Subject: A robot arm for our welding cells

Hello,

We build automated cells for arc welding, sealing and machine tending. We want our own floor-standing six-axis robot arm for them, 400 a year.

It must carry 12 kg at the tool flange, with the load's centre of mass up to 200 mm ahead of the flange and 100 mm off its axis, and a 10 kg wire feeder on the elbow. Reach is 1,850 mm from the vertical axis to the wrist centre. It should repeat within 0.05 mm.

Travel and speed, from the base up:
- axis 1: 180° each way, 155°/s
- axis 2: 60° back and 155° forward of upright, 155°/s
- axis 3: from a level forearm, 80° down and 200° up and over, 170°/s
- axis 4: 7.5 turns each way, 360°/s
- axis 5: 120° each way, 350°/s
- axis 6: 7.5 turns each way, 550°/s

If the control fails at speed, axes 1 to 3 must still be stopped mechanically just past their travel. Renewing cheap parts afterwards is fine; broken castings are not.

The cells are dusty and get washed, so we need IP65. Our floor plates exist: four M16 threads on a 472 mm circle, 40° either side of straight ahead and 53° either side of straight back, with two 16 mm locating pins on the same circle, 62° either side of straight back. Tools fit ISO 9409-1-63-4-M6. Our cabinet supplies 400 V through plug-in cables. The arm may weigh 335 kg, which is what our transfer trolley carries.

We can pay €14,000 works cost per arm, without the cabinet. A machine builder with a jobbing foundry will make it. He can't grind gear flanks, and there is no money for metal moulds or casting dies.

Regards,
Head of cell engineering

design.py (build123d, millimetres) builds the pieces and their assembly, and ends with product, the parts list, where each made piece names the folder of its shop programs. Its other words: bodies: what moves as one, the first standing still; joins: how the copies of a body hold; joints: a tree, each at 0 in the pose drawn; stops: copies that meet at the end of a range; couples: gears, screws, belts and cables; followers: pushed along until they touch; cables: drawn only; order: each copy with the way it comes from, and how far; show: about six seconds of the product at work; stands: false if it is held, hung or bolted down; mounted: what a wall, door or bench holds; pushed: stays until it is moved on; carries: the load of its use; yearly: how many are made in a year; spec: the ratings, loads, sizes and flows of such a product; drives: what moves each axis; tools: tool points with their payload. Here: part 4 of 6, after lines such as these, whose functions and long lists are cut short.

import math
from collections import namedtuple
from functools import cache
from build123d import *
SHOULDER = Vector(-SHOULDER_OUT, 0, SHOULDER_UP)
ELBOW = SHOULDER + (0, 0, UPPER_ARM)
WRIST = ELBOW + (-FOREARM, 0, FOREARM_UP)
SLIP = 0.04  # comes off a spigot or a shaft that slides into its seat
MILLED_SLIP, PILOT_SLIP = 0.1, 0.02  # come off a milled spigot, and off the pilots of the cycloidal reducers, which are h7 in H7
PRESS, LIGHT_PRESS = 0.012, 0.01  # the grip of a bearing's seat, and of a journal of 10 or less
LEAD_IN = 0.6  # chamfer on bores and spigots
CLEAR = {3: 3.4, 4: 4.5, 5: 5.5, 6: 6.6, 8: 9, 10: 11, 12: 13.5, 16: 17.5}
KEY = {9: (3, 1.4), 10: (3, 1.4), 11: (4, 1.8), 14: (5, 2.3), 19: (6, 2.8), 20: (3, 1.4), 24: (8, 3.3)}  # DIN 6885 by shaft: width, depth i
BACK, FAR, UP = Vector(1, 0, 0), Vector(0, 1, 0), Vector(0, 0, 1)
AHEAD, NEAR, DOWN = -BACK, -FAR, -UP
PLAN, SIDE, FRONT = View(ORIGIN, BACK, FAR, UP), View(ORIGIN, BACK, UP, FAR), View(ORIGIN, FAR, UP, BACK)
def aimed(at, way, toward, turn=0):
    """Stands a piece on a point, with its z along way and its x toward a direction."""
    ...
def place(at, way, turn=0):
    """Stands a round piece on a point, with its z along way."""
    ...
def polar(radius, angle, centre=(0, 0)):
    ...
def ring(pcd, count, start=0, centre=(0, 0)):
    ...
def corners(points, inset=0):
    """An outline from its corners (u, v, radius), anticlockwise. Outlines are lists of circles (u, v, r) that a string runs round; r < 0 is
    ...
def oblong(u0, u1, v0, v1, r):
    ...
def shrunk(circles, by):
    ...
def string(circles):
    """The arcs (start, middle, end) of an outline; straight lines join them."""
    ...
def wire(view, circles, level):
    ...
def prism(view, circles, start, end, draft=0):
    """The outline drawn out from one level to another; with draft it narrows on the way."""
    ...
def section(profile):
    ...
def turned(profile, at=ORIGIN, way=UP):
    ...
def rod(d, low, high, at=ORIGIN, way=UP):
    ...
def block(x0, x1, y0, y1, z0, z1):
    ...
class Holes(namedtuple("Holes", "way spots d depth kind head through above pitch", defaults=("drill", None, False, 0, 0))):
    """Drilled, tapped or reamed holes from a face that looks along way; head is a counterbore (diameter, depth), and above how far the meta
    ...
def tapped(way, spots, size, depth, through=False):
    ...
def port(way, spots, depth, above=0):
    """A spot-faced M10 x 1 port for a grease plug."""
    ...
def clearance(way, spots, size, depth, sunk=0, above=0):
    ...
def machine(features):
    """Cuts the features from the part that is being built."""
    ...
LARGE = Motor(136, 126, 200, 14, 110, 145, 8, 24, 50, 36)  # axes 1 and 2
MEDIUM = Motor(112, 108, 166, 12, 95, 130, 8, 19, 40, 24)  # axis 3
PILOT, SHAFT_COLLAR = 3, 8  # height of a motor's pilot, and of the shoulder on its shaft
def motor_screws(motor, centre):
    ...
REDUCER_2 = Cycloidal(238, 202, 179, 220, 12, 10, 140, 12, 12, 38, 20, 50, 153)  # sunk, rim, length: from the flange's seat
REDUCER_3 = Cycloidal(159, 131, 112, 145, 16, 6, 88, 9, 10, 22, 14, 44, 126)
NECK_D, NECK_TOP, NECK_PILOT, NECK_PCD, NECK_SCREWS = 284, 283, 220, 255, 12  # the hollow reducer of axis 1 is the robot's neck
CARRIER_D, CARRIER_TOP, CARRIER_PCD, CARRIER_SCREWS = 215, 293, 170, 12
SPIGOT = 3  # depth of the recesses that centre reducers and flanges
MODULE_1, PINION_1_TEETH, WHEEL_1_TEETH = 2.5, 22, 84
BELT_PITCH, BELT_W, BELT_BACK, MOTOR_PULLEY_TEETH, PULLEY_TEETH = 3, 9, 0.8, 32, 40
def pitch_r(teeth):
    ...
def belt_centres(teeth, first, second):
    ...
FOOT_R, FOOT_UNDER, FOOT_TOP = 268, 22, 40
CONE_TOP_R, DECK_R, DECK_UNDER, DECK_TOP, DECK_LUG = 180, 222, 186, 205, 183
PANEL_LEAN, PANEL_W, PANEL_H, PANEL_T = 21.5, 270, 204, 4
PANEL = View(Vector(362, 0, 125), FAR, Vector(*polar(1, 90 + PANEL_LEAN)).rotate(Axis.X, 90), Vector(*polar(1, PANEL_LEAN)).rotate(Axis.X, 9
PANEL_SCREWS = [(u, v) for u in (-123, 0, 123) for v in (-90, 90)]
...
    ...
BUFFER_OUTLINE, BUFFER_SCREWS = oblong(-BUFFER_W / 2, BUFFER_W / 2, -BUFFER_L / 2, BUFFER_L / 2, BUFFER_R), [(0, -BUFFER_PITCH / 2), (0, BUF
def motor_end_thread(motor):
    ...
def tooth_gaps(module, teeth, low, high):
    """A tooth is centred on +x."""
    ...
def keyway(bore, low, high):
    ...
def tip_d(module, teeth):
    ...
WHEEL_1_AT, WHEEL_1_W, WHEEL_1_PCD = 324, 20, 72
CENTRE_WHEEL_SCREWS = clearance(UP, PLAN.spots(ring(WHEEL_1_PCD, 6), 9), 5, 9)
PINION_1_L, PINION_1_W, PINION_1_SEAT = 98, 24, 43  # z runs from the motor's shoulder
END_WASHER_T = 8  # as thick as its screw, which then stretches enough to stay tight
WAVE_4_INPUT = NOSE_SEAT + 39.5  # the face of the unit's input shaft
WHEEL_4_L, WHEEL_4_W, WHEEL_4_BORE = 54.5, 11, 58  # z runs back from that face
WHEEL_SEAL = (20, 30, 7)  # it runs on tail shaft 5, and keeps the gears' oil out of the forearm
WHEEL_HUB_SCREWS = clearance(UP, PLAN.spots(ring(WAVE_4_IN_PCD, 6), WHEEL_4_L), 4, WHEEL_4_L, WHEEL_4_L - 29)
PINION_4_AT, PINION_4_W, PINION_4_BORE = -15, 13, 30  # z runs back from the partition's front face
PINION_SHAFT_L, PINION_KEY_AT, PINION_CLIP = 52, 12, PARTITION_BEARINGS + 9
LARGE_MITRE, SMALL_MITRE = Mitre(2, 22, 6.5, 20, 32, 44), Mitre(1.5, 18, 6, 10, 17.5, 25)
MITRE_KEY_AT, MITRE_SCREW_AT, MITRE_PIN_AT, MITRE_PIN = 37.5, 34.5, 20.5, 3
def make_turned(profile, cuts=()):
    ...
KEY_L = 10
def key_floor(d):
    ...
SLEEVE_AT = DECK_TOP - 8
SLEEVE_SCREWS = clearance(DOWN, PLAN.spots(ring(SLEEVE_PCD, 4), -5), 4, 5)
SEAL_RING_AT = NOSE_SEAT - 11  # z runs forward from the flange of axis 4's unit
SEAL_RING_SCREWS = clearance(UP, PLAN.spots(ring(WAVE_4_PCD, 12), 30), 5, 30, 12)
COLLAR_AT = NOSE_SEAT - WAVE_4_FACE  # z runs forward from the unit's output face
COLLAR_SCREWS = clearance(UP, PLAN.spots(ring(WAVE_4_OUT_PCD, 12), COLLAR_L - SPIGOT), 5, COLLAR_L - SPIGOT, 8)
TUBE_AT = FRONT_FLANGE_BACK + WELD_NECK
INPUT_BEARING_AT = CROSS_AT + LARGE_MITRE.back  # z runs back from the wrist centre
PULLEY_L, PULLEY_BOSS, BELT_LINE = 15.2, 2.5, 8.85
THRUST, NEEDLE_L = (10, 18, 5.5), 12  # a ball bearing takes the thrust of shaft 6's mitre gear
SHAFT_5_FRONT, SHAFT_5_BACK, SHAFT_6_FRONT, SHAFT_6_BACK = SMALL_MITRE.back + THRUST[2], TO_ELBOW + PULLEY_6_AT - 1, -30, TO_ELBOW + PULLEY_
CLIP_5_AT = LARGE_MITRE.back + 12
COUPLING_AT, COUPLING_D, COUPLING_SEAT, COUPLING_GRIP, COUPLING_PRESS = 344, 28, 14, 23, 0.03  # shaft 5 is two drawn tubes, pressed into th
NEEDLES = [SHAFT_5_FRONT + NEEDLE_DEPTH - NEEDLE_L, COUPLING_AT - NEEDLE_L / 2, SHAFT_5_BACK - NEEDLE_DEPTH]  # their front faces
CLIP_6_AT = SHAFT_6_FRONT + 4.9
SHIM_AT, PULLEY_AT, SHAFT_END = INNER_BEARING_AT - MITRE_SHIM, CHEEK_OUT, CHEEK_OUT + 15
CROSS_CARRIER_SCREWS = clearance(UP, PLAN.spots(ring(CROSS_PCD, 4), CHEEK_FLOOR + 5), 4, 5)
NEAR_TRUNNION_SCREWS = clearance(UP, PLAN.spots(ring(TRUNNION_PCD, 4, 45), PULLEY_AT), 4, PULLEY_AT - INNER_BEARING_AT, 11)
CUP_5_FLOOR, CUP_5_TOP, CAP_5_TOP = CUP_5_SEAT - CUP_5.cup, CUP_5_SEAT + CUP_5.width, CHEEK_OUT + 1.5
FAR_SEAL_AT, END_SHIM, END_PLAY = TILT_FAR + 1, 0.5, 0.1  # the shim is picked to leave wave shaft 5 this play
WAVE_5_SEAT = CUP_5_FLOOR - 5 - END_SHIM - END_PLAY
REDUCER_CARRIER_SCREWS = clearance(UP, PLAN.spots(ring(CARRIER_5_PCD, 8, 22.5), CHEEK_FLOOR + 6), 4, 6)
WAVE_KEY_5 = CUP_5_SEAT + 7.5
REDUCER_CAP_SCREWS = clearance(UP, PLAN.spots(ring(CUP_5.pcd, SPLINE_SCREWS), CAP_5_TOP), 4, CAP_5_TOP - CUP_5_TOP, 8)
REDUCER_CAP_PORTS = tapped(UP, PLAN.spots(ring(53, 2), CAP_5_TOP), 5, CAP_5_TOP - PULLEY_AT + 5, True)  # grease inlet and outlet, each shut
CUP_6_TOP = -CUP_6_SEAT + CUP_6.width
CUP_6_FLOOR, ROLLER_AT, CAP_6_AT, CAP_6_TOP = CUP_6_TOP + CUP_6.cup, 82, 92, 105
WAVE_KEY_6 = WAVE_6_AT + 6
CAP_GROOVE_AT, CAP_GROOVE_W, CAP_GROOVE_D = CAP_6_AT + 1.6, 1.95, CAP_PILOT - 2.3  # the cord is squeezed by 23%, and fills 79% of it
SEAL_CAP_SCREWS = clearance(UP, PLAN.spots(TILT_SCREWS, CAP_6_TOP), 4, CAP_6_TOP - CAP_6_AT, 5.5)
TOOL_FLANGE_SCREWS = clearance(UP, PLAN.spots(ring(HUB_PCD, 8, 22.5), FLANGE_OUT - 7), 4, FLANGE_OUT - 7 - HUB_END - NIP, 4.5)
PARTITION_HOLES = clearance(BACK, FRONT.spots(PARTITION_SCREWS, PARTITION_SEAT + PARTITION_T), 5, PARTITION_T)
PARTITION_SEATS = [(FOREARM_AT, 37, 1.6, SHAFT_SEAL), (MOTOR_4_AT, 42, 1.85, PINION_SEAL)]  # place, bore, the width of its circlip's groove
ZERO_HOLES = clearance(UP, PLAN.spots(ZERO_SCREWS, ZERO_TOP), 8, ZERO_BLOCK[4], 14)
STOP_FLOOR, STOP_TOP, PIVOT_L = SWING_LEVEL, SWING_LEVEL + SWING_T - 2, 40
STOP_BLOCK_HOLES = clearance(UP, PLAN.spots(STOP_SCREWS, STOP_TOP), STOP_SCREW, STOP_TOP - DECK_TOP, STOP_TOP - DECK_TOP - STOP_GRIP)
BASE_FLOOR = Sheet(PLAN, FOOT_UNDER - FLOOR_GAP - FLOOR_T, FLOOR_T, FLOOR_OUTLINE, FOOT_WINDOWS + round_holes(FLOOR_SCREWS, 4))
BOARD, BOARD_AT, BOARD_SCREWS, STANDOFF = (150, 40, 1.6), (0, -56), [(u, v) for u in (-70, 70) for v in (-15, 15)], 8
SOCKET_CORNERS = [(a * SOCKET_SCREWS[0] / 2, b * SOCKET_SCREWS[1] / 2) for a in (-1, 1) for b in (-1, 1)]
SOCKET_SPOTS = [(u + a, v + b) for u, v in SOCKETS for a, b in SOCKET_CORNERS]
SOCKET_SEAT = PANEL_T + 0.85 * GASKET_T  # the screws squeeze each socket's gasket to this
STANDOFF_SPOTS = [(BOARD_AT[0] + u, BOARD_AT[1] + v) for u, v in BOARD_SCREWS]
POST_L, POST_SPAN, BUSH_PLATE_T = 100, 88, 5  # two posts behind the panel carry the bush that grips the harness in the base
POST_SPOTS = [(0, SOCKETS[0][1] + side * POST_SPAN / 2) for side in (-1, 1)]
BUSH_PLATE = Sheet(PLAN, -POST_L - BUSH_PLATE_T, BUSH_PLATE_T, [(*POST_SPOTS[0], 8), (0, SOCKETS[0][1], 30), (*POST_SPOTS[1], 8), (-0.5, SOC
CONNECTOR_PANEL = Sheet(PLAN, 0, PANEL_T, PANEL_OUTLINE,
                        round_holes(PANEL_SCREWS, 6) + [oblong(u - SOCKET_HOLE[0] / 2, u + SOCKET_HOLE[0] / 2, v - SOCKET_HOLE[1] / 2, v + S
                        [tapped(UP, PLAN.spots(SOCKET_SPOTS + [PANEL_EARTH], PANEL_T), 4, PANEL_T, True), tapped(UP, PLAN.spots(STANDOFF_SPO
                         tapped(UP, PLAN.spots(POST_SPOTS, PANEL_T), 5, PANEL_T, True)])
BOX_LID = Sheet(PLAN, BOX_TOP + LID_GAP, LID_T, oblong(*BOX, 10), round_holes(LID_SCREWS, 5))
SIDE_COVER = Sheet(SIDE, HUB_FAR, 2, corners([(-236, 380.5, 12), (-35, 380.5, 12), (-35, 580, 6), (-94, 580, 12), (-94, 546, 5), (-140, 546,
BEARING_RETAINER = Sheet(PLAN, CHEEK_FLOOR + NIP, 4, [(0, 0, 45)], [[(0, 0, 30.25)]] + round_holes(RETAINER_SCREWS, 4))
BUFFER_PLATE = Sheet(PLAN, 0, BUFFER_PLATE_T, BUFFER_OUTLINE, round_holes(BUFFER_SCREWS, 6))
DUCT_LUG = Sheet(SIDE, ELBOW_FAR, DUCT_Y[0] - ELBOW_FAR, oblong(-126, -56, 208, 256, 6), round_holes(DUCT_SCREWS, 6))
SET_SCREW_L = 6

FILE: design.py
def make_idler():
    """Its stud and its roller are drawn as one"""
    with BuildPart() as idler:
        revolve(section([(0, -9), (6, -9, 0.5), (6, 0), (11, 0), (11, 0.5), (IDLER_D, 0.5, 0.3), (IDLER_D, BELT_W + 1.5, 0.3), (11, BELT_W + 1.5), (11, BELT_W + 2), (0, BELT_W + 2)]), Axis.Z)
        with BuildSketch(Plane.XY.offset(BELT_W + 2)):
            RegularPolygon(1.5, 6, major_radius=False)
        extrude(amount=-3, mode=Mode.SUBTRACT)
    return idler.part


def make_pivot_screw():
    """ISO 7379; z = 0 is its shoulder."""
    with BuildPart() as screw:
        revolve(section([(0, -18), (12, -18, 1), (12, 0), (SWING_PIVOT - SLIP, 0, 0.3), (SWING_PIVOT - SLIP, PIVOT_L), (24, PIVOT_L), (24, PIVOT_L + 11, 1), (0, PIVOT_L + 11)]), Axis.Z)
        with BuildSketch(Plane.XY.offset(PIVOT_L + 11)):
            RegularPolygon(4, 6, major_radius=False)
        extrude(amount=-6, mode=Mode.SUBTRACT)
    return screw.part


def make_thrust_ring(balls):
    """The shaft's ring of a thrust ball bearing, or the other ring with the balls and their cage."""
    bore, outside, width = THRUST
    if not balls:
        return make_ring(bore, outside - 0.2, 1.6)
    return make_turned([(bore + 2, 1.62), (outside - 2, 1.62), (outside - 2, width - 1.6), (outside, width - 1.6), (outside, width), (bore + 0.2, width), (bore + 0.2, width - 1.6), (bore + 2, width - 1.6)])


def make_grease_plug():
    with BuildPart() as plug:
        revolve(section([(0, -8), (10, -8, 0.7), (10, 0), (14, 0), (14, 3, 0.4), (0, 3)]), Axis.Z)
        with BuildSketch(Plane.XY.offset(3)):
            RegularPolygon(2.5, 6, major_radius=False)
        extrude(amount=-5, mode=Mode.SUBTRACT)
    return plug.part


def make_key(shaft):
    with BuildPart() as key:
        with BuildSketch(Plane.YZ.offset(key_floor(shaft))):
            SlotOverall(KEY_L, KEY[shaft][0] + PRESS, rotation=90)
        extrude(amount=KEY[shaft][0])
    return key.part


def make_circlip(groove, free_edge, thickness):
    """DIN 471 and 472, as it sits in its groove."""
    with BuildPart() as clip:
        with BuildSketch():
            Circle(max(groove, free_edge) / 2)
            Circle(min(groove, free_edge) / 2, mode=Mode.SUBTRACT)
            Rectangle(0.16 * groove, groove, align=(Align.CENTER, Align.MAX), mode=Mode.SUBTRACT)
        extrude(amount=thickness)
    return clip.part


def make_ring(bore, outside, width):
    return make_turned([(bore, 0), (outside, 0), (outside, width), (bore, width)])


def make_lip_seal(shaft, outside, width):
    middle = (shaft + outside) / 2
    return make_turned([(shaft + 1.5, 0), (outside, 0, 0.5), (outside, width), (outside - 3, width), (outside - 3, 2), (middle - 2, 2), (middle - 2, width - 1), (shaft, width - 1), (shaft, width - 3)])


def make_end_cap(outside, width):
    return make_turned([(0, 0), (outside, 0), (outside, width, 0.5), (outside - 3, width), (outside - 3, 1.5), (0, 1.5)])


def make_o_ring(bore, cord):
    with BuildPart() as seal:
        Torus((bore + cord) / 2, cord / 2)
    return seal.part


def make_wave_spring():
    """Three waves, as they sit between their faces."""
    bore, outside, height, sheet = WAVE_SPRING
    rise = (height - sheet) / 2
    edges = [Edge.make_spline([(*polar(d / 2, angle), rise + rise * math.cos(math.radians(3 * angle))) for angle in range(0, 360, 10)], periodic=True) for d in (bore, outside)]
    with BuildPart() as spring:
        extrude(Face.make_surface_from_curves(*edges), amount=sheet, dir=UP)
    return spring.part


BEARINGS = {"686": (6, 13, 5), "6000": (10, 26, 8), "6002": (15, 32, 9), "6004": (20, 42, 12), "6800": (10, 19, 5), "6904": (20, 37, 9), "6905": (25, 42, 9), "6814": (70, 90, 10), "RA5008": NEAR_ROLLER, "RB4010": (40, 65, 10)}


def make_inner_ring(name):
    bore, outside, width = BEARINGS[name]
    land = bore + 0.32 * (outside - bore)
    race = [(land, 0.3 * width), (land - 0.08 * (outside - bore), 0.5 * width), (land, 0.7 * width)]
    return make_turned([(bore, 0, 0.2), (land, 0), *race, (land, width), (bore, width, 0.2)])


def make_outer_ring(name):
    """With its balls, cage and both seals."""
    bore, outside, width = BEARINGS[name]
    land, rim = bore + 0.32 * (outside - bore) + 0.08, outside - 0.28 * (outside - bore)
    balls = [(land, 0.7 * width), (land - 0.08 * (outside - bore), 0.5 * width), (land, 0.3 * width)]
    return make_turned([(land, 0.3), (rim, 0.3), (rim, 0), (outside, 0, 0.2), (outside, width, 0.2), (rim, width), (rim, width - 0.3), (land, width - 0.3), *balls])


# Cycloidal reducers. Their discs, cranks and pins stay undrawn; the two main bearings lie in the steps between case and carrier.
NECK_HOLES = clearance(UP, PLAN.spots(ring(NECK_PCD, NECK_SCREWS, 15), NECK_TOP), 10, NECK_TOP - DECK_TOP, 26)

NECK_THREADS = tapped(DOWN, PLAN.spots(ring(SLEEVE_PCD, 4), SLEEVE_AT), 4, 9)
NECK_DRAIN = port(FAR, [Vector(0, NECK_D / 2, 221)], (NECK_D - CARRIER_D) / 2 + 4)  # at the foot of axis 1's grease
CARRIER_THREADS = tapped(UP, PLAN.spots(ring(CARRIER_PCD, CARRIER_SCREWS), CARRIER_TOP), 12, 22)
CENTRE_THREADS = tapped(UP, PLAN.spots(ring(WHEEL_1_PCD, 6), WHEEL_1_AT), 5, 12)


def make_reducer_1_case():
    return make_turned([(SLEEVE_D + 0.1, SLEEVE_AT), (NECK_PILOT - PILOT_SLIP, SLEEVE_AT, LEAD_IN), (NECK_PILOT - PILOT_SLIP, DECK_TOP), (NECK_D, DECK_TOP, 1), (NECK_D, NECK_TOP, 1), (CARRIER_D + 0.2, NECK_TOP), (CARRIER_D + 0.2, 266),
                        (196.2, 266), (196.2, 230), (CARRIER_D - 6, 230), (CARRIER_D - 6, 212), (SLEEVE_D + 0.1, 212)], [NECK_HOLES, NECK_THREADS, NECK_DRAIN])


def make_reducer_1_carrier():
    return make_turned([(84.2, 214), (CARRIER_D - 6.2, 214), (CARRIER_D - 6.2, 229.9), (196, 229.9), (196, 266.1), (CARRIER_D - SLIP, 266.1), (CARRIER_D - SLIP, NECK_TOP), (CARRIER_D - PILOT_SLIP, NECK_TOP + 1), (CARRIER_D - PILOT_SLIP, CARRIER_TOP, LEAD_IN), (74.2, CARRIER_TOP), (74.2, 240.1), (84.2, 240.1)], [CARRIER_THREADS])


def make_reducer_1_input():
    return make_turned([(54, 212.1), (84, 212.1), (84, 240), (74, 240), (74, 300), (84, 300), (84, WHEEL_1_AT), (60 - 0.02, WHEEL_1_AT), (60 - 0.02, WHEEL_1_AT + 8, LEAD_IN), (54, WHEEL_1_AT + 8)], [CENTRE_THREADS])


def case_holes(unit):
    return clearance(UP, PLAN.spots(ring(unit.pcd, unit.count, 15 * (unit is REDUCER_2)), unit.rim), unit.screw, unit.rim)


CARRIER_3_DRAIN = port(UP, [Vector(0, 0, REDUCER_3.length)], 6)


def carrier_threads(unit):
    return [tapped(UP, PLAN.spots(ring(unit.out_pcd, unit.out_count), unit.length), unit.out_screw, 1.6 * unit.out_screw)] + [CARRIER_3_DRAIN] * (unit is REDUCER_3)


def make_cycloidal_case(unit):
    """z runs from the flange's seat toward the output."""
    top, pilot = unit.length - 6, unit.pilot - PILOT_SLIP
    return make_turned([(unit.output + 0.2, -unit.sunk), (pilot, -unit.sunk, LEAD_IN), (pilot, 0), (unit.flange, 0, 0.5), (unit.flange, unit.rim, 0.5), (unit.pilot - 4, unit.rim), (unit.pilot - 4, top, 1),
                        (unit.output + 0.2, top), (unit.output + 0.2, unit.rim), (unit.output - 11.8, unit.rim), (unit.output - 11.8, 14 - unit.sunk), (unit.output + 0.2, 14 - unit.sunk)], [case_holes(unit)])


def input_hub(motor):
    return motor.shaft + 14


def make_cycloidal_carrier(unit, motor):
    low, well, pilot = 2 - unit.sunk, input_hub(motor) + 1, unit.output - PILOT_SLIP
    return make_turned([(well, low), (unit.output - SLIP, low), (unit.output - SLIP, 13.9 - unit.sunk), (unit.output - 12, 13.9 - unit.sunk), (unit.output - 12, unit.rim + 0.1), (unit.output - SLIP, unit.rim + 0.1),
                        (unit.output - SLIP, unit.length - 6), (pilot, unit.length - 5), (pilot, unit.length, LEAD_IN), (0, unit.length), (0, unit.length - 6), (well, unit.length - 6)], carrier_threads(unit))


def input_gear_length(motor):
    return 88 if motor is LARGE else 62


def make_input_gear(motor):
    """Comes with its reducer; z runs from the motor's shoulder."""
    seat, length, teeth = motor.reach - SHAFT_COLLAR + 1, input_gear_length(motor), 22 if motor is LARGE else 19
    screw = CLEAR[motor_end_thread(motor)[0].d]
    with BuildPart() as gear:
        revolve(section([(motor.shaft, 0, LEAD_IN), (input_hub(motor), 0, 1), (input_hub(motor), seat + 5), (motor.shaft + 2, seat + 5), (motor.shaft + 2, length - 16), (tip_d(1.5, teeth), length - 16),
                         (tip_d(1.5, teeth), length), (screw, length), (screw, seat), (motor.shaft, seat)]), Axis.Z)
        add(tooth_gaps(1.5, teeth, length - 17, length + 1), mode=Mode.SUBTRACT)
        add(keyway(motor.shaft, 0, seat), mode=Mode.SUBTRACT)
    return gear.part


# The hollow strain wave unit of axis 4; z runs forward from its flange's seat.
WAVE_4_OUTPUT_THREADS = tapped(UP, PLAN.spots(ring(WAVE_4_OUT_PCD, 12), WAVE_4_FACE), 5, 9)
WAVE_4_INPUT_THREADS = tapped(DOWN, PLAN.spots(ring(WAVE_4_IN_PCD, 6), -39.5), 4, 6.5, True)


def make_wave_4_housing():
    return make_turned([(44.2, -32.5), (WAVE_4_BODY - SLIP, -32.5, 0.8), (WAVE_4_BODY - SLIP, 0), (WAVE_4_FLANGE, 0), (WAVE_4_FLANGE, 11), (WAVE_4_BODY, 11), (WAVE_4_BODY, WAVE_4_FACE - 1, 0.8), (97.2, WAVE_4_FACE - 1),
                        (97.2, 14), (105, 14), (105, 2), (44.2, 2)], [clearance(UP, PLAN.spots(ring(WAVE_4_PCD, 12), 11), 5, 11)])


def make_wave_4_output():
    return make_turned([(44.2, 2.1), (104.8, 2.1), (104.8, 13.9), (97, 13.9), (97, WAVE_4_FACE, 0.5), (56, WAVE_4_FACE, LEAD_IN), (56, WAVE_4_FACE - SPIGOT), (44.2, WAVE_4_FACE - SPIGOT)], [WAVE_4_OUTPUT_THREADS])


def make_wave_4_input():
    return make_turned([(36, -39.5), (54 - 0.02, -39.5, 0.4), (54 - 0.02, -32.6), (44, -32.6), (44, WAVE_4_FACE + 1, 0.5), (36, WAVE_4_FACE + 1)], [WAVE_4_INPUT_THREADS])


# Strain wave component sets; the circular spline stands on z = 0 and the cup hangs below it.
def make_circular_spline(cup):
    return make_turned([(cup.pitch_d + 0.2, 0), (cup.od - 0.02, 0, 0.5), (cup.od - 0.02, cup.width, 0.5), (cup.pitch_d + 0.2, cup.width)], [clearance(UP, PLAN.spots(ring(cup.pcd, SPLINE_SCREWS), cup.width), cup.screw, cup.width)])


def make_flexspline(cup):
    d, low, bore = cup.pitch_d - 0.4, -cup.cup, cup.boss / 2
    return make_turned([(bore, low), (cup.boss - 0.02, low), (cup.boss - 0.02, low + 2.2), (d - 0.6, low + 2.2, 2), (d - 0.6, -1), (d, 0), (d, cup.width), (d - 2.2, cup.width), (d - 2.2, low + 3, 1.6), (cup.boss, low + 3),
                        (cup.boss, low + cup.boss_t), (bore, low + cup.boss_t)], [clearance(UP, PLAN.spots(ring(cup.boss_pcd, 8), low + cup.boss_t), cup.boss_screw, cup.boss_t)])


def make_wave_generator(cup):
    d, top, hub = cup.pitch_d - 3, cup.width + cup.hub, 0.4 * cup.pitch_d
    with BuildPart() as plug:
        revolve(section([(cup.bore, 0), (d, 0), (d, cup.width - 0.3), (d - 5, cup.width - 0.3), (d - 5, cup.width - 2), (d - 12, cup.width - 2), (d - 12, cup.width - 0.3), (hub, cup.width - 0.3), (hub, top - 0.8), (12.6, top - 0.8), (12.6, top), (cup.bore, top)]), Axis.Z)
        add(keyway(cup.bore, 0, top), mode=Mode.SUBTRACT)
    return plug.part


# Belts of 3 mm pitch and their keyed pulleys. Each belt has one flanged pulley, and slides on over the plain one.
def pulley_thread(teeth, bore):
    return tapped(FAR, [FAR * (pitch_r(teeth) - 0.4) + UP * BELT_LINE], 4, pitch_r(teeth) - 0.4 - bore / 2 + 0.5, True)


def make_pulley(teeth, bore, flanged):
    od, low, high = 2 * pitch_r(teeth) - 0.76, PULLEY_BOSS + 1.2, PULLEY_L - 1.2
    rim = od + 4.5 if flanged else od - 4
    with BuildPart() as pulley:
        revolve(section([(bore, 0), (bore + 4, 0), (bore + 4, PULLEY_BOSS), (rim, PULLEY_BOSS), (rim, low), (od, low), (od, high), (rim, high), (rim, PULLEY_L), (bore, PULLEY_L)]), Axis.Z)
        with BuildSketch(Plane.XY.offset(low)):
            with PolarLocations(od / 2, teeth):
                SlotOverall(2.6, 2.2)
        extrude(amount=high - low, mode=Mode.SUBTRACT)
        machine([pulley_thread(teeth, bore)])
        add(keyway(bore, 0, PULLEY_L), mode=Mode.SUBTRACT)
    return pulley.part


def belt_lean(teeth, first, second):
    return math.asin((pitch_r(first) - pitch_r(second)) / belt_centres(teeth, first, second))


def belt_phase(teeth, first, second, heading):
    """For a belt that leaves at an angle to a groove of its first pulley: its phase, and the angle of a groove of the second."""
    lean = belt_lean(teeth, first, second)
    phase = pitch_r(first) * (math.radians(90 + heading) - lean) % BELT_PITCH
    return phase, heading + 90 - math.degrees(lean + (phase - belt_centres(teeth, first, second) * math.cos(lean)) / pitch_r(second))


def make_belt(teeth, wheels, phase=0):
    """Round the pitch circles of a pulley on the origin, one on +x and any idler on the lower run. phase: from the start of the upper run to its first tooth."""
    wheels = [wheels[0], *wheels[:0:-1]]
    line = wire(PLAN, wheels, -BELT_W / 2)
    start = line.param_at_point(PLAN.at(*string(wheels)[0][0], -BELT_W / 2))

    def point(along, out):
        place = (start - along / (teeth * BELT_PITCH)) % 1
        return line.position_at(place) + line.tangent_at(place).cross(UP) * out
    inside = [point(phase + k * BELT_PITCH + along, out) for k in range(teeth) for along, out in ((-1, -0.36), (-0.45, -1.45), (0.45, -1.45), (1, -0.36))]
    with BuildPart() as belt:
        extrude(Face(wire(PLAN, shrunk(wheels, -BELT_BACK), -BELT_W / 2), [Wire.make_polygon(inside)]), amount=BELT_W, dir=UP)
    return belt.part


def motor_wheels(teeth):
    return [(0, 0, pitch_r(PULLEY_TEETH)), (belt_centres(teeth, PULLEY_TEETH, MOTOR_PULLEY_TEETH), 0, pitch_r(MOTOR_PULLEY_TEETH))]


CHEEK_WHEELS = [(0, 0, pitch_r(PULLEY_TEETH)), (CROSS_AT, 0, pitch_r(PULLEY_TEETH)), (IDLER_AT, -IDLER_OUT, -IDLER_D / 2 - BELT_BACK)]


# Electrical fittings
def make_socket():
    """Bulkhead housing of a heavy-duty connector, size 16B, with its insert."""
    with BuildPart() as socket:
        add(prism(PLAN, SOCKET_FLANGE, 0, 4))
        add(prism(PLAN, oblong(-21.5, 21.5, -43, 43, 4), 4, 28))
        add(prism(PLAN, oblong(-17, 17, -39, 39, 3), -22, 0))
        machine([clearance(UP, PLAN.spots(SOCKET_CORNERS, 4), 4, 4)])
    return socket.part


GLAND_AT, GLAND_WAY, GLAND_L = Vector(0, -28, 74), Vector(0, -1, 1).normalized(), 52
LUG_END, FITTING_BORE, HOSE_STOP = Vector(18.3, 0, 2), 40, 8


def make_plug_hood():
    with BuildPart() as hood:
        add(prism(FRONT, corners([(-43, 28, 1), (43, 28, 1), (66, 36, 2), (66, 62, 4), (52, 76, 8), (20, 96, 10), (-24, 96, 2), (-47, 72, 2), (-47, 36, 2)]), -26, 26))
        add(rod(34, 0, GLAND_L - 16, GLAND_AT, GLAND_WAY))
        add(rod(29, 0, GLAND_L, GLAND_AT, GLAND_WAY))
    return hood.part


def make_standoff(size, across, length, depth):
    with BuildPart() as standoff:
        with BuildSketch():
            RegularPolygon(across / 2, 6, major_radius=False)
        extrude(amount=length)
        add(rod(size, -PANEL_T + 0.2, 0))
        add(rod(size, length - depth, length), mode=Mode.SUBTRACT)
    return standoff.part


def make_earth_lug():
    """A crimped ring terminal; the wire leaves along +x."""
    with BuildPart() as lug:
        with BuildSketch():
            Circle(4.25)
            Rectangle(8, 3.4, align=(Align.MIN, Align.CENTER))
            Circle(2.15, mode=Mode.SUBTRACT)
        extrude(amount=0.8)
        add(turned([(2.4, 7), (4, 7), (4, 7.8), (4.9, 7.8), (4.9, LUG_END.X), (2.4, LUG_END.X)], UP * LUG_END.Z, BACK))
    return lug.part


def make_conduit_fitting():
    """M50 x 1.5; its barrel passes through the box's wall. It is the hose's lowest point, and drains it outside the bush."""
    return make_turned([(FITTING_BORE, -16), (HOSE_D, -16, 0.8), (HOSE_D, 0), (62, 0), (62, 10, 1), (58, 10), (58, 26, 1), (HOSE_D, 26), (HOSE_D, HOSE_STOP), (FITTING_BORE, HOSE_STOP)],
                       [Holes(NEAR, [Vector(0, -31, 4.5)], 6, 14, through=True)])


def make_conduit_nut():
    with BuildPart() as nut:
        with BuildSketch():
            RegularPolygon(28, 8, major_radius=False)
            Circle(HOSE_D / 2, mode=Mode.SUBTRACT)
        extrude(amount=7)
    return nut.part


def make_bush(profile, leads):
    """Laid round the leads, each a place and a diameter, and pushed into its seat"""
    with BuildPart() as bush:
        revolve(section(profile), Axis.Z)
        for (x, y), d in leads:
            add(rod(d - BUSH_GRIP, -30, 30, (x, y, 0)), mode=Mode.SUBTRACT)
            add(block(math.hypot(x, y), 30, -BUSH_SLIT / 2, BUSH_SLIT / 2, -30, 30).rotate(Axis.Z, math.degrees(math.atan2(y, x))), mode=Mode.SUBTRACT)
    return bush.part


def make_plain_bush(seat, length, lay):
    return make_bush([(0, 0), (seat + 1, 0, 1), (seat + 1, length, 1), (0, length)], [(spot, LEADS[lead]) for lead, spot in lay.items()])


def make_grommet():
    return make_bush([(0, -10), (GROMMET_D + 1, -10, 1), (GROMMET_D + 1, 0), (GROMMET_D + 5, 0), (GROMMET_D + 5, 3, 1), (0, 3)], [(spot, LEADS[f"{kind} 1"]) for kind, spot in IN_GROMMET.items()])


def make_cable_tie():
    """Round the guide, on the origin, and the loom beside it"""
    loop = [(0, 0, GUIDE_D / 2), (GUIDE_ASIDE, 0, BUNDLE_D / 2)]
    with BuildPart() as tie:
        extrude(Face(wire(PLAN, shrunk(loop, -1.3), -2.4), [wire(PLAN, loop, -2.4)]), amount=4.8, dir=UP)
        add(block(-GUIDE_D / 2 - 5.5, -GUIDE_D / 2 - 0.5, -4, 4, -4, 4))
    return tie.part


def make_duct_band():
    loop = oblong(-DUCT_DEEP / 2 - 0.1, DUCT_DEEP / 2 + 0.1, -0.1, DUCT_W + DUCT_LID_T + 0.1, 0.3)
    with BuildPart() as band:
        extrude(Face(wire(PLAN, shrunk(loop, -0.4), -4), [wire(PLAN, loop, -4)]), amount=8, dir=UP)
    return band.part


SADDLE_W, SADDLE_FOOT = 16, 12


def make_harness_saddle():
    """Straps the hose into the upper arm's channel"""
    with BuildPart() as saddle:
        with BuildSketch(Plane.XZ):
            with Locations((0, HOSE_D / 2)):
                Circle(HOSE_D / 2 + 4.5)
            Rectangle(HOSE_D + 9, HOSE_D / 2, align=(Align.CENTER, Align.MIN))
            Rectangle(CLAMP_SPAN + 16, SADDLE_FOOT, align=(Align.CENTER, Align.MIN))
            with Locations((0, HOSE_D / 2)):
                Circle(HOSE_D / 2, mode=Mode.SUBTRACT)
                Rectangle(HOSE_D, HOSE_D, align=(Align.CENTER, Align.MAX), mode=Mode.SUBTRACT)
        extrude(amount=SADDLE_W / 2, both=True)
        with Locations((-CLAMP_SPAN / 2, 0, 0), (CLAMP_SPAN / 2, 0, 0)):
            Hole(CLEAR[6] / 2)
    return saddle.part


# ================================================================ where each copy stands, in the order of assembly
PLACES, BODIES, JOINS = {}, {"base": []}, []
WORLD, AT_SHOULDER, AT_ELBOW, AT_WRIST = Location(), Pos(SHOULDER), Pos(ELBOW), Pos(WRIST)
CROSS = WRIST + BACK * CROSS_AT


def fit(body, name, *places):
    """Enters copies of a piece on a body, and gives their names."""
    first = len(PLACES.setdefault(name, []))
    PLACES[name] += places
    copies = [f"{name}-{first + k + 1}" for k in range(len(places))]
    BODIES.setdefault(body, []).extend(copies)
    return copies


def join(copies, host, how):
    JOINS.extend([copy, host[0], how] for copy in copies)
    return copies


def along(frame, way=UP):
    return (frame * Pos(way)).position - frame.position


def put(copies, way=UP, travel=80):
    return {"put": copies, "from": way, "travel": travel}


def group(name, steps, way, travel=200):
    return [{"group": name, "steps": steps}, put([f"@{name}"], way, travel)]


def screws(body, frame, holes, length, travel=0):
    size = {clear: size for size, clear in CLEAR.items()}[holes.d]
    copies = fit(body, f"Screw M{size}x{length}", *[frame * place(seat, holes.way) for seat in holes.seats()])
    return put(copies, along(frame, holes.way), travel or length + holes.depth + 20)


def flange_screws(frame, holes, length):
    """Beside the forearm tube, each screw is brought in from the side."""
    copies = screws("forearm", frame, holes, length)["put"]
    return [{"put": [copy], "path": [along(frame) * (length + 12), along(frame, Vector(spot.X, spot.Y).normalized()) * 120]} for copy, spot in zip(copies, holes.spots)]


def circlip(body, size, frame, host, way):
    return put(join(fit(body, f"Circlip {size}", frame), host, "snap"), way)


def sheet_screws(body, frame, sheet, spots, size, length, side=1):
    return screws(body, frame, clearance(sheet.view.n * side, sheet.view.spots(spots, sheet.level + sheet.thickness * (side > 0)), size, sheet.thickness), length)


def dowel_pair(body, d, spots, way, host, travel=80):
    """A round dowel, and a diamond pin that is turned toward it."""
    first, second = spots
    return put(join(fit(body, f"Dowel {d}", place(first, way)) + fit(body, f"Diamond pin {d}", aimed(second, way, first - second)), host, "press"), way, travel)


def limiters(body, name, frame, spots, level):
    """Spacers or washers that lie in a gasket's holes."""
    return put(fit(body, name, *[frame * Pos(u, v, level) for u, v in spots]), along(frame), 20)


def earth(body, frame, length):
    """On bare metal: washer, lug, spring washer and screw."""
    stack = [put(fit(body, name, frame * Pos(0, 0, level)), along(frame), 20) for name, level in (("Washer M4", 0), ("Earth lug", 0.8), ("Spring washer", 1.6))]
    return [*stack, screws(body, frame, clearance(UP, [Vector(0, 0, 2.1)], 4, 2), length)]


def plugs(body, frame, holes):
    return put(fit(body, "Grease plug", *[frame * place(seat, holes.way) for seat in holes.seats()]), along(frame, holes.way), 30)


def bearing(name, at, turning, housed, shaft=None, housing=None):
    """Both rings of a bearing; each is pressed on the shaft, or into the housing, that is named."""
    inner, outer = fit(turning, f"Inner ring {name}", at), fit(housed, f"Outer ring {name}", at)
    for copy, host in ((inner, shaft), (outer, housing)):
        if host:
            join(copy, host, "press")
    return inner + outer


def key(body, frame, shaft, d, level):
    return put(join(fit(body, "Key 3", frame * Pos(key_floor(d) - key_floor(CUP_6.bore), 0, level)), shaft, "press"), along(frame, BACK), 8)


def set_screw(body, frame, d, level):
    """A quarter turn from the key."""
    return put(fit(body, "Set screw", frame * place(Vector(0, d / 2 + SET_SCREW_L, level), FAR)), along(frame, FAR), 20)


def pulley(body, name, frame, shaft, d=10):
    return [key(body, frame, shaft, d, BELT_LINE), put(fit(body, name, frame), along(frame), 40), set_screw(body, frame, d, BELT_LINE)]


def stop_pin(body, pin, frame, levels):
    return [put(pin, along(frame), 60), *[put(join(fit(body, "Stop sleeve", frame * Pos(0, 0, level)), pin, "press"), along(frame), 40) for level in levels]]


def pinned_mitre(body, frame, shaft):
    mitre = fit(body, "Small mitre", frame)
    pin = join(fit(body, "Cross pin", frame * place(Vector(-8, 0, MITRE_PIN_AT), BACK)), shaft, "press")
    return [put(mitre, along(frame, DOWN), 70), put(join(pin, mitre, "press"), along(frame, BACK), 30)]


def keyed_mitre(body, frame, shaft):
    laid = {"put": key(body, frame, shaft, LARGE_MITRE.bore, MITRE_KEY_AT)["put"], "path": [along(frame, BACK) * 5, along(frame, DOWN) * 40]}
    return [laid, put(fit(body, "Large mitre", frame), along(frame, DOWN), 40), set_screw(body, frame, LARGE_MITRE.bore, MITRE_SCREW_AT)]


def mount_motor(axis, size, motor, body, frame, spin, on_shaft, length):
    """The motor is dressed on the bench, then screwed on. frame places its housing, spin its rotor."""
    parts = [copy for part in ("stator", "brake", "encoder") for copy in fit(body, f"{size} {part}", frame)] + fit(f"rotor {axis}", f"{size} rotor", spin)
    flange = clearance(DOWN, PLAN.spots(motor_screws(motor, (0, 0)), -motor.plate), motor.screw, motor.plate)
    return [*group(f"motor {axis}", [put(parts), *on_shaft], along(frame, DOWN), 220), screws(body, frame, flange, length)]


def end_screw(body, spin, motor, level, length):
    return screws(body, spin, clearance(UP, [Vector(0, 0, level)], motor_end_thread(motor)[0].d, 40), length)


def buffer_steps(body, name, frame, level):
    plate = fit(body, f"{name} plate", frame)
    return group(plate[0].lower(), [put(plate), put(join(fit(body, name, frame * Pos(0, 0, level)), plate, "glue"), along(frame))], along(frame), 30)


def swing_steps(base):
    pivot = Pos(*SWING_AT, 0)
    return [dowel_pair("base", 12, PLAN.spots(STOP_DOWELS, DECK_TOP - 17), UP, base), put(fit("base", "Stop block", WORLD)), screws("base", WORLD, STOP_BLOCK_HOLES, 25),
            put(fit("swing stop", "Swing stop", pivot * Pos(0, 0, SWING_LEVEL))), put(fit("base", "Pivot screw", pivot * Pos(0, 0, DECK_TOP)))]


def base_steps():
    base = fit("base", "Base", WORLD)
    panel = aimed(PANEL.at(0, 0, PANEL_GAP), PANEL.n, FAR)
    board = panel * place(Vector(*BOARD_AT, -STANDOFF), DOWN)
    sockets = [panel * Pos(u, v, SOCKET_SEAT) for u, v in SOCKETS]
    wheel = Rot(0, 0, MOTOR_1_ANGLE)
    reducer = fit("base", "Reducer 1 case", WORLD) + fit("turret", "Reducer 1 carrier", WORLD) + fit("centre wheel", "Reducer 1 input", wheel)
    sleeve = Pos(0, 0, SLEEVE_AT)
    tube = fit("base", "Cable sleeve", sleeve)
    plate, bush = fit("base", "Bush plate", panel), aimed(PANEL.at(0, SOCKETS[0][1], PANEL_GAP - POST_L + 3), -PANEL.n, PANEL.v)
    grip = [put(fit("base", "Post", *[panel * place(spot, DOWN) for spot in PLAN.spots(POST_SPOTS, 0)]), -PANEL.n), put(plate, -PANEL.n),
            sheet_screws("base", panel, BUSH_PLATE, POST_SPOTS, 5, 12, -1), put(join(fit("base", "Cable bush", bush), plate, "press"), -PANEL.n, 30)]
    mat, floor = fit("base", "Floor gasket", WORLD), fit("base", "Base floor", WORLD)
    return [put(base),
            *group("neck", [put(reducer), put(tube, DOWN, 200), screws("base", sleeve, SLEEVE_SCREWS, 12), plugs("base", WORLD, NECK_DRAIN)], UP),
            screws("base", WORLD, NECK_HOLES, 70),
            dowel_pair("base", 6, PLAN.spots(ZERO_DOWELS, DECK_TOP - 9), UP, base), put(fit("base", "Zero block", WORLD)), screws("base", WORLD, ZERO_HOLES, 80), *swing_steps(base),
            put(fit("base", "Panel gasket", panel), PANEL.n), limiters("base", "Washer M6", panel, PANEL_SCREWS, -PANEL_GAP),
            *group("panel", [put(fit("base", "Connector panel", panel)), put(fit("base", "Socket gasket", *[panel * Pos(u, v, PANEL_T) for u, v in SOCKETS]), PANEL.n), put(fit("base", "Socket", *sockets), PANEL.n),
                             screws("base", panel, clearance(UP, PLAN.spots(SOCKET_SPOTS, SOCKET_SEAT + 4), 4, 30), 10),
                             *earth("base", panel * aimed(PLAN.at(*PANEL_EARTH), DOWN, FAR), 6),
                             put(fit("base", "Standoff", *[panel * place(spot, DOWN) for spot in PLAN.spots(STANDOFF_SPOTS, 0)]), -PANEL.n),
                             put(fit("base", "Encoder board", board), -PANEL.n), screws("base", board, clearance(UP, PLAN.spots(BOARD_SCREWS, BOARD[2]), 3, 2), 6), *grip], PANEL.n),
            sheet_screws("base", panel, CONNECTOR_PANEL, PANEL_SCREWS, 6, 16),
            *group("floor", [put(floor), put(join(mat, floor, "glue")), limiters("base", "Floor spacer", WORLD, FLOOR_SCREWS, FOOT_UNDER - FLOOR_GAP)], DOWN),
            sheet_screws("base", WORLD, BASE_FLOOR, FLOOR_SCREWS, 4, 14, -1),
            put(fit("base", "Plug", *sockets), PANEL.n)]


def cable_box_steps():
    """The loom is threaded as the box goes on; the bushes are then laid round it."""
    box, fitting = fit("turret", "Cable box", WORLD), place(HOSE_HOLE.spots[0], BACK)
    conduit, bracket = fit("turret", "Conduit fitting", fitting), aimed(BRACKET_SEAT.origin, FAR, BOX_BACK)
    grommets = [put(join(fit("turret", "Grommet", aimed(holes.seats()[0], holes.way, UP)), box, "press"), holes.way, 30) for holes in GROMMETS]
    bush = join(fit("turret", "Cable bush", Pos(0, 0, BOX_FLOOR - BUSH_L / 2) * Rot(0, 0, BUSH_TURN)), box, "press")
    return [*group("cable box", [put(box), *grommets, put(conduit, BACK), put(fit("turret", "Conduit nut", fitting * Pos(0, 0, -14.8)), AHEAD, 20), *earth("turret", place(PLAN.at(*BOX_EARTH, BOX_FLOOR + 9), UP, 180), 10)], UP, 300),
            screws("turret", WORLD, BOX_FLOOR_SCREWS, 20), put(bush, UP, 30), put(join(fit("turret", "Hose bush", fitting * Pos(0, 0, -HOSE_BUSH_L) * Rot(0, 0, -90)), conduit, "press"), AHEAD, 30),
            put(fit("turret", "Tie bracket", bracket), BOX_BACK), screws("turret", bracket, BRACKET_HOLES[0], 10),
            put(fit("turret", "Lid gasket", WORLD)), limiters("turret", "Washer M5", WORLD, LID_SCREWS, BOX_TOP), put(fit("turret", "Box lid", WORLD)), sheet_screws("turret", WORLD, BOX_LID, LID_SCREWS, 5, 12)]


def turret_steps():
    case, turret = fit("turret", "Gear case", WORLD), fit("turret", "Turret", WORLD)
    wheel = Pos(0, 0, WHEEL_1_AT) * Rot(0, 0, MOTOR_1_ANGLE)
    motor_1 = PLAN.at(*MOTOR_1_AT, MOTOR_1_SEAT)
    spin_1 = aimed(motor_1, DOWN, Vector(*polar(-1, MOTOR_1_ANGLE)), 180 / PINION_1_TEETH)
    washer = SHAFT_COLLAR + PINION_1_SEAT
    pinion = [put(fit("rotor 1", "Pinion 1", spin_1 * Pos(0, 0, SHAFT_COLLAR)), DOWN), put(fit("rotor 1", "End washer", spin_1 * Pos(0, 0, washer)), DOWN), end_screw("rotor 1", spin_1, LARGE, washer + END_WASHER_T, 25)]
    reducer, motor_2 = place(SIDE.at(*AXIS_2, REDUCER_2_SEAT), FAR), place(SIDE.at(*AXIS_2, MOTOR_2_SEAT), FAR, 90)
    gear = [put(fit("rotor 2", "Reducer 2 input", motor_2 * Pos(0, 0, SHAFT_COLLAR)), FAR), end_screw("rotor 2", motor_2, LARGE, SHAFT_COLLAR + input_gear_length(LARGE), 60)]
    buffers = [step for frame in (place(REAR_BUFFER, UP), place(FRONT_BUFFER, AHEAD, 90)) for step in (*buffer_steps("turret", "Buffer", frame, BUFFER_PLATE_T), sheet_screws("turret", frame, BUFFER_PLATE, BUFFER_SCREWS, 6, 16))]
    pin, keeper = place(Vector(-STOP_1_R, 0, STOP_1_SEAT), DOWN), place(Vector(STOP_1_KEEPER - STOP_1_R, 0, STOP_1_MOUTH), DOWN)
    stop = [*stop_pin("turret", fit("turret", "Stop pin 1", pin), pin, [STOP_1_SEAT - SWING_LEVEL - SWING_T / 2 - k * STOP_SLEEVE_L for k in (1, 0)]),
            {"put": fit("turret", "End washer", keeper), "path": [BACK * 12, DOWN * 40]}, screws("turret", keeper, clearance(UP, [Vector(0, 0, END_WASHER_T)], 8, END_WASHER_T), 25)]
    cover = clearance(FAR, SIDE.spots(SIDE_COVER_SCREWS, HUB_FAR + SIDE_COVER.thickness + LOCK_WASHER_T), 5, SIDE_COVER.thickness)
    return [*group("gear case", [put(case), *stop, dowel_pair("turret", 10, PLAN.spots(TURRET_DOWELS, SEAM - 15), UP, case)], UP, 120), screws("turret", WORLD, GEAR_CASE_SCREWS, 30),
            put(fit("centre wheel", "Centre wheel", wheel)), screws("centre wheel", wheel, CENTRE_WHEEL_SCREWS, 20),
            *group("turret", [put(turret), put(join(fit("turret", "Sleeve seal", place(Vector(0, 0, SEAM + 8), DOWN)), turret, "press"), DOWN)], UP),
            screws("turret", WORLD, PLATE_SCREWS, 30, 420), screws("turret", WORLD, PAD_SCREW, 30),
            *[plugs("turret", WORLD, holes) for holes in TURRET_PORTS],
            *mount_motor(1, "Large motor", LARGE, "turret", place(motor_1, DOWN), spin_1, pinion, 30),
            put(fit("turret", "Reducer 2 case", reducer) + fit("upper arm", "Reducer 2 carrier", reducer), FAR, 160), screws("turret", reducer, case_holes(REDUCER_2), 40),
            *mount_motor(2, "Large motor", LARGE, "turret", motor_2, motor_2, gear, 30),
            put(fit("turret", "Side cover", WORLD), FAR), put(fit("turret", "Lock washer", *[place(seat, NEAR) for seat in cover.seats()]), FAR, 20), screws("turret", WORLD, cover, 12), *buffers]

def arm_steps():
    saddles = [AT_SHOULDER * place(SIDE.at(0, level, CLAMP_LEVEL), FAR) for level in CLAMP_POSTS]
    holes = clearance(UP, PLAN.spots([(side * CLAMP_SPAN / 2, 0) for side in (-1, 1)], SADDLE_FOOT), 6, SADDLE_FOOT)
    return [put(fit("upper arm", "Upper arm", AT_SHOULDER), FAR, 200), screws("upper arm", AT_SHOULDER, LOW_HUB_SCREWS, 40),
            put(fit("upper arm", "Crush stop", AT_SHOULDER), NEAR), screws("upper arm", AT_SHOULDER, CRUSH_HOLES, 25),
            put(fit("upper arm", "Harness saddle", *saddles), FAR), *[screws("upper arm", saddle, holes, 20) for saddle in saddles]]


def toward(angle):
    return FRONT.at(*polar(1, angle))


def elbow_steps():
    housing = fit("elbow", "Elbow housing", AT_ELBOW)
    unit, rim, collar = (AT_ELBOW * place(FRONT.at(*FOREARM_AT, level), AHEAD) for level in (NOSE_SEAT, SEAL_RING_AT, COLLAR_AT))
    wheel = AT_ELBOW * aimed(FRONT.at(*FOREARM_AT, WAVE_4_INPUT), BACK, toward(MOTOR_4_ANGLE))
    wave = fit("elbow", "Reducer 4 housing", unit) + fit("forearm", "Reducer 4 output", unit) + fit("input 4", "Reducer 4 input", AT_ELBOW * aimed(FRONT.at(*FOREARM_AT, NOSE_SEAT), AHEAD, toward(MOTOR_4_ANGLE)))
    seal_ring, partition = fit("elbow", "Seal ring", rim), fit("elbow", "Partition", AT_ELBOW)
    journal = AT_ELBOW * aimed(FRONT.at(*MOTOR_4_AT, PARTITION_SEAT), BACK, SPIN_4)
    pinion = fit("rotor 4", "Pinion shaft", journal)
    dressed = [put(pinion), put(join(fit("rotor 4", "Pinion 4", journal * Pos(0, 0, PINION_4_AT)), pinion, "press"), AHEAD, 30), put(join(fit("rotor 4", "Pinion cap", journal * Pos(0, 0, PINION_4_AT)), pinion, "press"), AHEAD, 30)]
    seats = [AT_ELBOW * place(FRONT.at(*spot, PARTITION_SEAT + PARTITION_BEARINGS), BACK) for spot, *_ in PARTITION_SEATS]
    bearings = bearing("6905", seats[1], "rotor 4", "elbow", pinion, partition) + bearing("6904", seats[0], "shaft 5", "elbow", housing=partition)
    clips = [circlip("elbow", d, seat * Pos(0, 0, 0.05 - width), partition, AHEAD) for seat, (_, d, width, _) in zip(seats, PARTITION_SEATS)]
    seals = [put(join(fit("elbow", name, AT_ELBOW * place(FRONT.at(*spot, PARTITION_SEAT + seal[2]), AHEAD)), partition, "press"), AHEAD, 30) for name, (spot, *_, seal) in zip(("Shaft seal", "Pinion seal"), PARTITION_SEATS)]
    gear_4 = fit("input 4", "Wheel hub", wheel)
    reducer, motor = (AT_ELBOW * place(SIDE.at(0, 0, level), FAR) for level in (REDUCER_3_SEAT, MOTOR_3_SEAT))
    gear = [put(fit("rotor 3", "Reducer 3 input", motor * Pos(0, 0, SHAFT_COLLAR)), FAR), end_screw("rotor 3", motor, MEDIUM, SHAFT_COLLAR + input_gear_length(MEDIUM), 45)]
    pin = AT_ELBOW * place(SIDE.at(*STOP_3_AT, ELBOW_FAR - STOP_3_SUNK), FAR)
    stop = stop_pin("elbow", join(fit("elbow", "Stop pin 3", pin), housing, "press"), pin, [STOP_3_L - 3 - STOP_SLEEVE_L])
    bench = [put(housing), put(wave, AHEAD, 120),
             *group("seal ring", [put(seal_ring), put(join(fit("elbow", "Nose seal", rim * place(Vector(0, 0, 30), DOWN)), seal_ring, "press"), AHEAD)], AHEAD),
             screws("elbow", rim, SEAL_RING_SCREWS, 40), *[plugs("elbow", AT_ELBOW, holes) for holes in (ELBOW_PORT, ELBOW_DRAIN, REDUCER_3_PORT)], *stop,
             put(fit("forearm", "Collar", collar), AHEAD), screws("forearm", collar, COLLAR_SCREWS, 25),
             *group("wheel 4", [put(gear_4), put(join(fit("input 4", "Wheel 4", wheel * Pos(0, 0, WHEEL_4_L - WHEEL_4_W)), gear_4, "press"), BACK, 30),
                                put(join(fit("input 4", "Wheel seal", wheel * Pos(0, 0, WHEEL_4_L - WHEEL_SEAL[2] - 1)), gear_4, "press"), BACK, 20)], BACK), screws("input 4", wheel, WHEEL_HUB_SCREWS, 35),
             *[dowel_pair("elbow", 6, FRONT._replace(origin=ELBOW).spots(spots, seat - 9), BACK, housing, 120) for spots, seat in ((PARTITION_DOWELS, PARTITION_SEAT), (MOTOR_PLATE_DOWELS, ELBOW_BACK))],
             *group("partition", [put(partition), put(bearings[:2], AHEAD), put(bearings[2:], AHEAD), *clips, *seals, *group("pinion 4", dressed, AHEAD, 80),
                                  circlip("rotor 4", 25, journal * Pos(0, 0, PINION_CLIP + 0.05), pinion, BACK)], BACK),
             screws("elbow", AT_ELBOW, PARTITION_HOLES, 30),
             put(fit("elbow", "Reducer 3 case", reducer) + fit("upper arm", "Reducer 3 carrier", reducer), FAR, 120), screws("elbow", reducer, case_holes(REDUCER_3), 25), plugs("upper arm", reducer, CARRIER_3_DRAIN),
             *mount_motor(3, "Medium motor", MEDIUM, "elbow", motor, motor, gear, 25)]
    return [*group("elbow", bench, NEAR, 300), screws("upper arm", AT_SHOULDER, HIGH_HUB_SCREWS, 35)]


def duct_steps():
    """The loom is laid into the open duct and tied along the guide; then the lid goes on."""
    duct, lug, guide = (fit("elbow", name, AT_ELBOW) for name in ("Cable duct", "Duct lug", "Cable guide"))
    foot = fit("elbow", "Duct foot", AT_ELBOW * Pos(DUCT_MOUTH.X - (DUCT_DEEP + DUCT_FOOT[0]) / 2, sum(DUCT_Y) / 2, DUCT_FOOT_AT + DUCT_FOOT[1] / 2))
    bush = fit("elbow", "Duct bush", AT_ELBOW * aimed(Vector(DUCT_END, DUCT_MIDDLE, DUCT_BEND[1] + DUCT_LINE), AHEAD, UP))
    points = guide_points()
    ties = [AT_ELBOW * aimed(points[k][0] + points[k][1] * on, points[k][1], GUIDE_NORMAL) for k, on in ((2, 8), (2, 68), (4, 10), (4, 118), (6, 7))]
    bench = [put(duct), put(join(lug, duct, "weld"), NEAR), put(join(foot, duct, "weld"), AHEAD), put(join(guide, duct, "weld"), FAR), put(join(bush, duct, "glue"), FAR, 50),
             put(fit("elbow", "Duct post", *[AT_ELBOW * place(spot, FAR) for spot in DUCT_THREADS.spots]), FAR, 50)]
    return [*group("duct", bench, FAR), sheet_screws("elbow", AT_ELBOW, DUCT_LUG, DUCT_SCREWS, 6, 16), {"put": join(fit("elbow", "Cable tie", *ties), guide, "tie"), "in_place": "tied"},
            put(fit("elbow", "Duct lid", AT_ELBOW), FAR, 30), put(fit("elbow", "Button screw", *[AT_ELBOW * place(spot, FAR) for spot in SIDE.spots(DUCT_POSTS, DUCT_Y[1] + DUCT_LID_T)]), FAR, 20),
            {"put": join(fit("elbow", "Duct band", AT_ELBOW * aimed(Vector(DUCT_BAND_AT, DUCT_Y[0], DUCT_BEND[1] + DUCT_LINE), AHEAD, UP)), duct, "tie"), "in_place": "tied"}]


def tilt_steps():
    """Axis 6's gearing goes into the tilt housing from the front."""
    nose, cup = place(WRIST, AHEAD), place(WRIST + AHEAD * CUP_6_TOP, BACK)
    housing, shaft = fit("tilt", "Tilt housing", AT_WRIST), fit("wave 6", "Wave shaft 6", nose)
    spline = cup * Rot(0, 0, 15)
    hub, outer, cap = fit("flange", "Output hub", nose), fit("tilt", "Output housing", nose), fit("tilt", "Seal cap", nose)
    boss = clearance(UP, PLAN.spots(ring(CUP_6.boss_pcd, 8), CUP_6.boss_t - CUP_6.cup), CUP_6.boss_screw, CUP_6.cup)
    return [put(housing), plugs("tilt", AT_WRIST, TILT_PORT),
            *group("wave shaft 6", [put(shaft), put(bearing("6002", nose * Pos(0, 0, SMALL_MITRE.back), "wave 6", "tilt", shaft), BACK), *pinned_mitre("wave 6", nose, shaft),
                                    key("wave 6", nose, shaft, CUP_6.bore, WAVE_KEY_6)], AHEAD, 120),
            circlip("tilt", 32, nose * Pos(0, 0, 34.05), housing, AHEAD),
            put(fit("tilt", "Circular spline 6", spline), AHEAD), screws("tilt", spline, clearance(DOWN, PLAN.spots(ring(CUP_6.pcd, SPLINE_SCREWS), 0), CUP_6.screw, CUP_6.width), 12),
            put(fit("wave 6", "Wave generator 6", cup), AHEAD), circlip("wave 6", 9, nose * Pos(0, 0, CUP_6_TOP + 0.05), shaft, AHEAD),
            put(join(fit("tilt", "Dowel 4", nose * Pos(*TILT_DOWEL, -TILT_FRONT - TILT_DOWEL_IN)), housing, "press"), AHEAD, 50),
            *group("output", [put(hub), put(bearing("686", nose * Pos(0, 0, CUP_6_FLOOR), "wave 6", "flange", housing=hub), BACK), put(fit("flange", "Flexspline 6", cup), BACK), screws("flange", cup, boss, 12),
                              put(outer, AHEAD), put(bearing("RB4010", nose * Pos(0, 0, ROLLER_AT), "flange", "tilt"), AHEAD)], AHEAD, 120),
            *group("seal cap", [put(cap), put(join(fit("tilt", "Flange seal", nose * place(Vector(0, 0, CAP_6_TOP), DOWN)), cap, "press"), AHEAD),
                                put(fit("tilt", "Cap O-ring", nose * Pos(0, 0, CAP_GROOVE_AT + CAP_GROOVE_W / 2)), BACK, 20)], AHEAD),
            screws("tilt", nose, SEAL_CAP_SCREWS, 45), put(fit("flange", "Tool flange", nose), AHEAD), screws("flange", nose, TOOL_FLANGE_SCREWS, 20)]


def spindle_steps(body, housed, frame, shaft, carrier):
    """A shaft in two bearings: it is pressed into the inner one while an anvil reaches that, and the outer one goes on last."""
    inner, outer = (bearing("6000", frame * Pos(0, 0, level), body, housed, shaft, carrier) for level in (INNER_BEARING_AT, PULLEY_AT - 8))
    return [put(carrier), put(inner, along(frame, DOWN)), put(fit(body, "Mitre shim", frame * Pos(0, 0, SHIM_AT)), along(frame, DOWN)), put(shaft, along(frame, DOWN)), put(outer, along(frame))]


def cross_steps(axis, way):
    frame, body = place(CROSS, way, 90), f"cross shaft {axis}"
    shaft = fit(body, "Cross shaft 5" if axis == 5 else "Mitre shaft", frame)
    mitre = keyed_mitre(body, frame, shaft) if axis == 5 else pinned_mitre(body, frame, shaft)
    return [*group(body, [*spindle_steps(body, "forearm", frame, shaft, fit("forearm", "Cross carrier", frame)), *mitre], way, 120), screws("forearm", frame, CROSS_CARRIER_SCREWS, 14), *pulley(body, "Pulley", frame * Pos(0, 0, PULLEY_AT), shaft)]


def trunnion_steps(fork):
    """The near trunnion carries axis 6's drive into the tilt housing; the far one stands on axis 5's strain wave set."""
    near, far, cup = place(WRIST, NEAR, 90), place(WRIST, FAR, 90), place(WRIST + FAR * CUP_5_SEAT, FAR, 90)
    trunnion, shaft = fit("tilt", "Near trunnion", near), fit("mid shaft 6", "Mitre shaft", near)
    steps = [put(join(fit("forearm", "Near seal", near * place(Vector(0, 0, NEAR_ROLLER_AT - 0.5), DOWN)), fork, "press"), NEAR, 40),
             *group("near trunnion", [*spindle_steps("mid shaft 6", "tilt", near, shaft, trunnion), put(bearing("RA5008", near * Pos(0, 0, NEAR_ROLLER_AT), "tilt", "forearm"), FAR),
                                      put(fit("tilt", "Bearing spacer", near), FAR), *pinned_mitre("mid shaft 6", near, shaft)], NEAR, 120),
             screws("tilt", near, NEAR_TRUNNION_SCREWS, 35), put(fit("forearm", "Bearing retainer", near), NEAR),
             sheet_screws("forearm", near, BEARING_RETAINER, RETAINER_SCREWS, 4, 12), *pulley("mid shaft 6", "Plain pulley", near * Pos(0, 0, PULLEY_AT), shaft)]
    trunnion, carrier, cap, shaft = fit("tilt", "Far trunnion", far), fit("forearm", "Reducer carrier", far), fit("forearm", "Reducer cap", far), fit("wave 5", "Wave shaft 5", far)
    boss = clearance(UP, PLAN.spots(ring(CUP_5.boss_pcd, 8), CUP_5.boss_t - CUP_5.cup), CUP_5.boss_screw, CUP_5.cup + 20)
    return [*steps,
            *group("far trunnion", [put(carrier), put(bearing("6814", far * Pos(0, 0, CONE_FACE), "tilt", "forearm", trunnion), NEAR),
                                    put(join(fit("forearm", "Far seal", far * Pos(0, 0, FAR_SEAL_AT)), carrier, "press"), NEAR), put(trunnion, NEAR), put(fit("tilt", "End shim", far * Pos(0, 0, WAVE_5_SEAT)), FAR)], FAR, 120),
            screws("forearm", far, REDUCER_CARRIER_SCREWS, 14), put(fit("tilt", "Flexspline 5", cup), FAR), screws("tilt", cup, boss, 25), put(fit("forearm", "Circular spline 5", cup), FAR),
            *group("wave shaft 5", [put(shaft), put(join(fit("wave 5", "Key 4", far * Pos(0, 0, WAVE_KEY_5)), shaft, "press"), DOWN, 20), put(fit("wave 5", "Wave generator 5", cup), FAR),
                                    put(bearing("6800", far * Pos(0, 0, CUP_5_FLOOR - 5), "wave 5", "tilt", shaft), NEAR),
                                    *group("reducer cap", [put(cap), put(bearing("6800", far * Pos(0, 0, PULLEY_AT - 5), "wave 5", "forearm", shaft, cap), NEAR)], FAR, 80)], FAR, 120),
            screws("forearm", far, REDUCER_CAP_SCREWS, 20), screws("forearm", far, clearance(UP, REDUCER_CAP_PORTS.spots, 5, 1), 6), *pulley("wave 5", "Plain pulley", far * Pos(0, 0, PULLEY_AT), shaft)]


def tube_steps(fork):
    """The welded tube, with the two drive shafts one inside the other."""
    back, cross, rear = place(WRIST, BACK), place(CROSS, BACK), AT_ELBOW * place(FRONT.at(*FOREARM_AT, COLLAR_AT - COLLAR_L), AHEAD)
    tube = fit("forearm", "Forearm tube", back * Pos(0, 0, TUBE_AT))
    front, flange = join(fit("forearm", "Front flange", back), tube, "weld"), join(fit("forearm", "Rear flange", rear), tube, "weld")
    outer, inner = fit("shaft 5", "Drive shaft 5", cross), fit("shaft 6", "Drive shaft 6", cross)
    coupling, tail = fit("shaft 5", "Shaft coupling", cross * Pos(0, 0, COUPLING_AT)), fit("shaft 5", "Tail shaft 5", cross)
    needles = [put(join(fit("shaft 5", "Needle bearing", cross * Pos(0, 0, level)), host, "press"), way, 50) for level, host, way in zip(NEEDLES, (outer, coupling, tail), (AHEAD, BACK, BACK))]
    shaft_5 = [put(coupling), needles[1], put(join(outer, coupling, "press"), AHEAD, 40), put(join(tail, coupling, "press"), BACK, 40), *needles[::2]]
    thrust = fit("shaft 6", "Thrust ring", cross * Pos(0, 0, SMALL_MITRE.back)) + fit("shaft 5", "Thrust race", cross * Pos(0, 0, SMALL_MITRE.back))
    bench = [put(tube), put(front, AHEAD), put(flange, BACK), put(bearing("6004", back * Pos(0, 0, INPUT_BEARING_AT), "shaft 5", "forearm"), AHEAD),
             circlip("forearm", 42, back * Pos(0, 0, INPUT_BEARING_AT - 1.8), front, AHEAD),
             *group("drive shaft 5", [*shaft_5, circlip("shaft 5", 20, cross * Pos(0, 0, CLIP_5_AT + 0.05), outer, AHEAD)], BACK, 520), *keyed_mitre("shaft 5", cross, outer),
             *group("drive shaft 6", [put(inner), *pinned_mitre("shaft 6", cross, inner), circlip("shaft 6", 10, cross * Pos(0, 0, CLIP_6_AT + 0.1), inner, AHEAD),
                                      put(thrust, BACK, 700)], AHEAD, 720)]
    return [put(fit("forearm", "Wave spring", cross * Pos(0, 0, SHAFT_6_FRONT - WAVE_SPRING[2])), BACK, 140), put(bearing("6800", cross * Pos(0, 0, SHAFT_6_FRONT), "shaft 6", "forearm"), BACK, 140),
            put(join(fit("forearm", "Dowel 6", AT_WRIST * place(FRONT.at(*FORK_DOWEL, FORK_BACK - 12), BACK)), fork, "press"), BACK, 30),
            *group("tube", bench, BACK, 160), screws("forearm", AT_WRIST, FORK_SCREWS, 20, 260)], rear
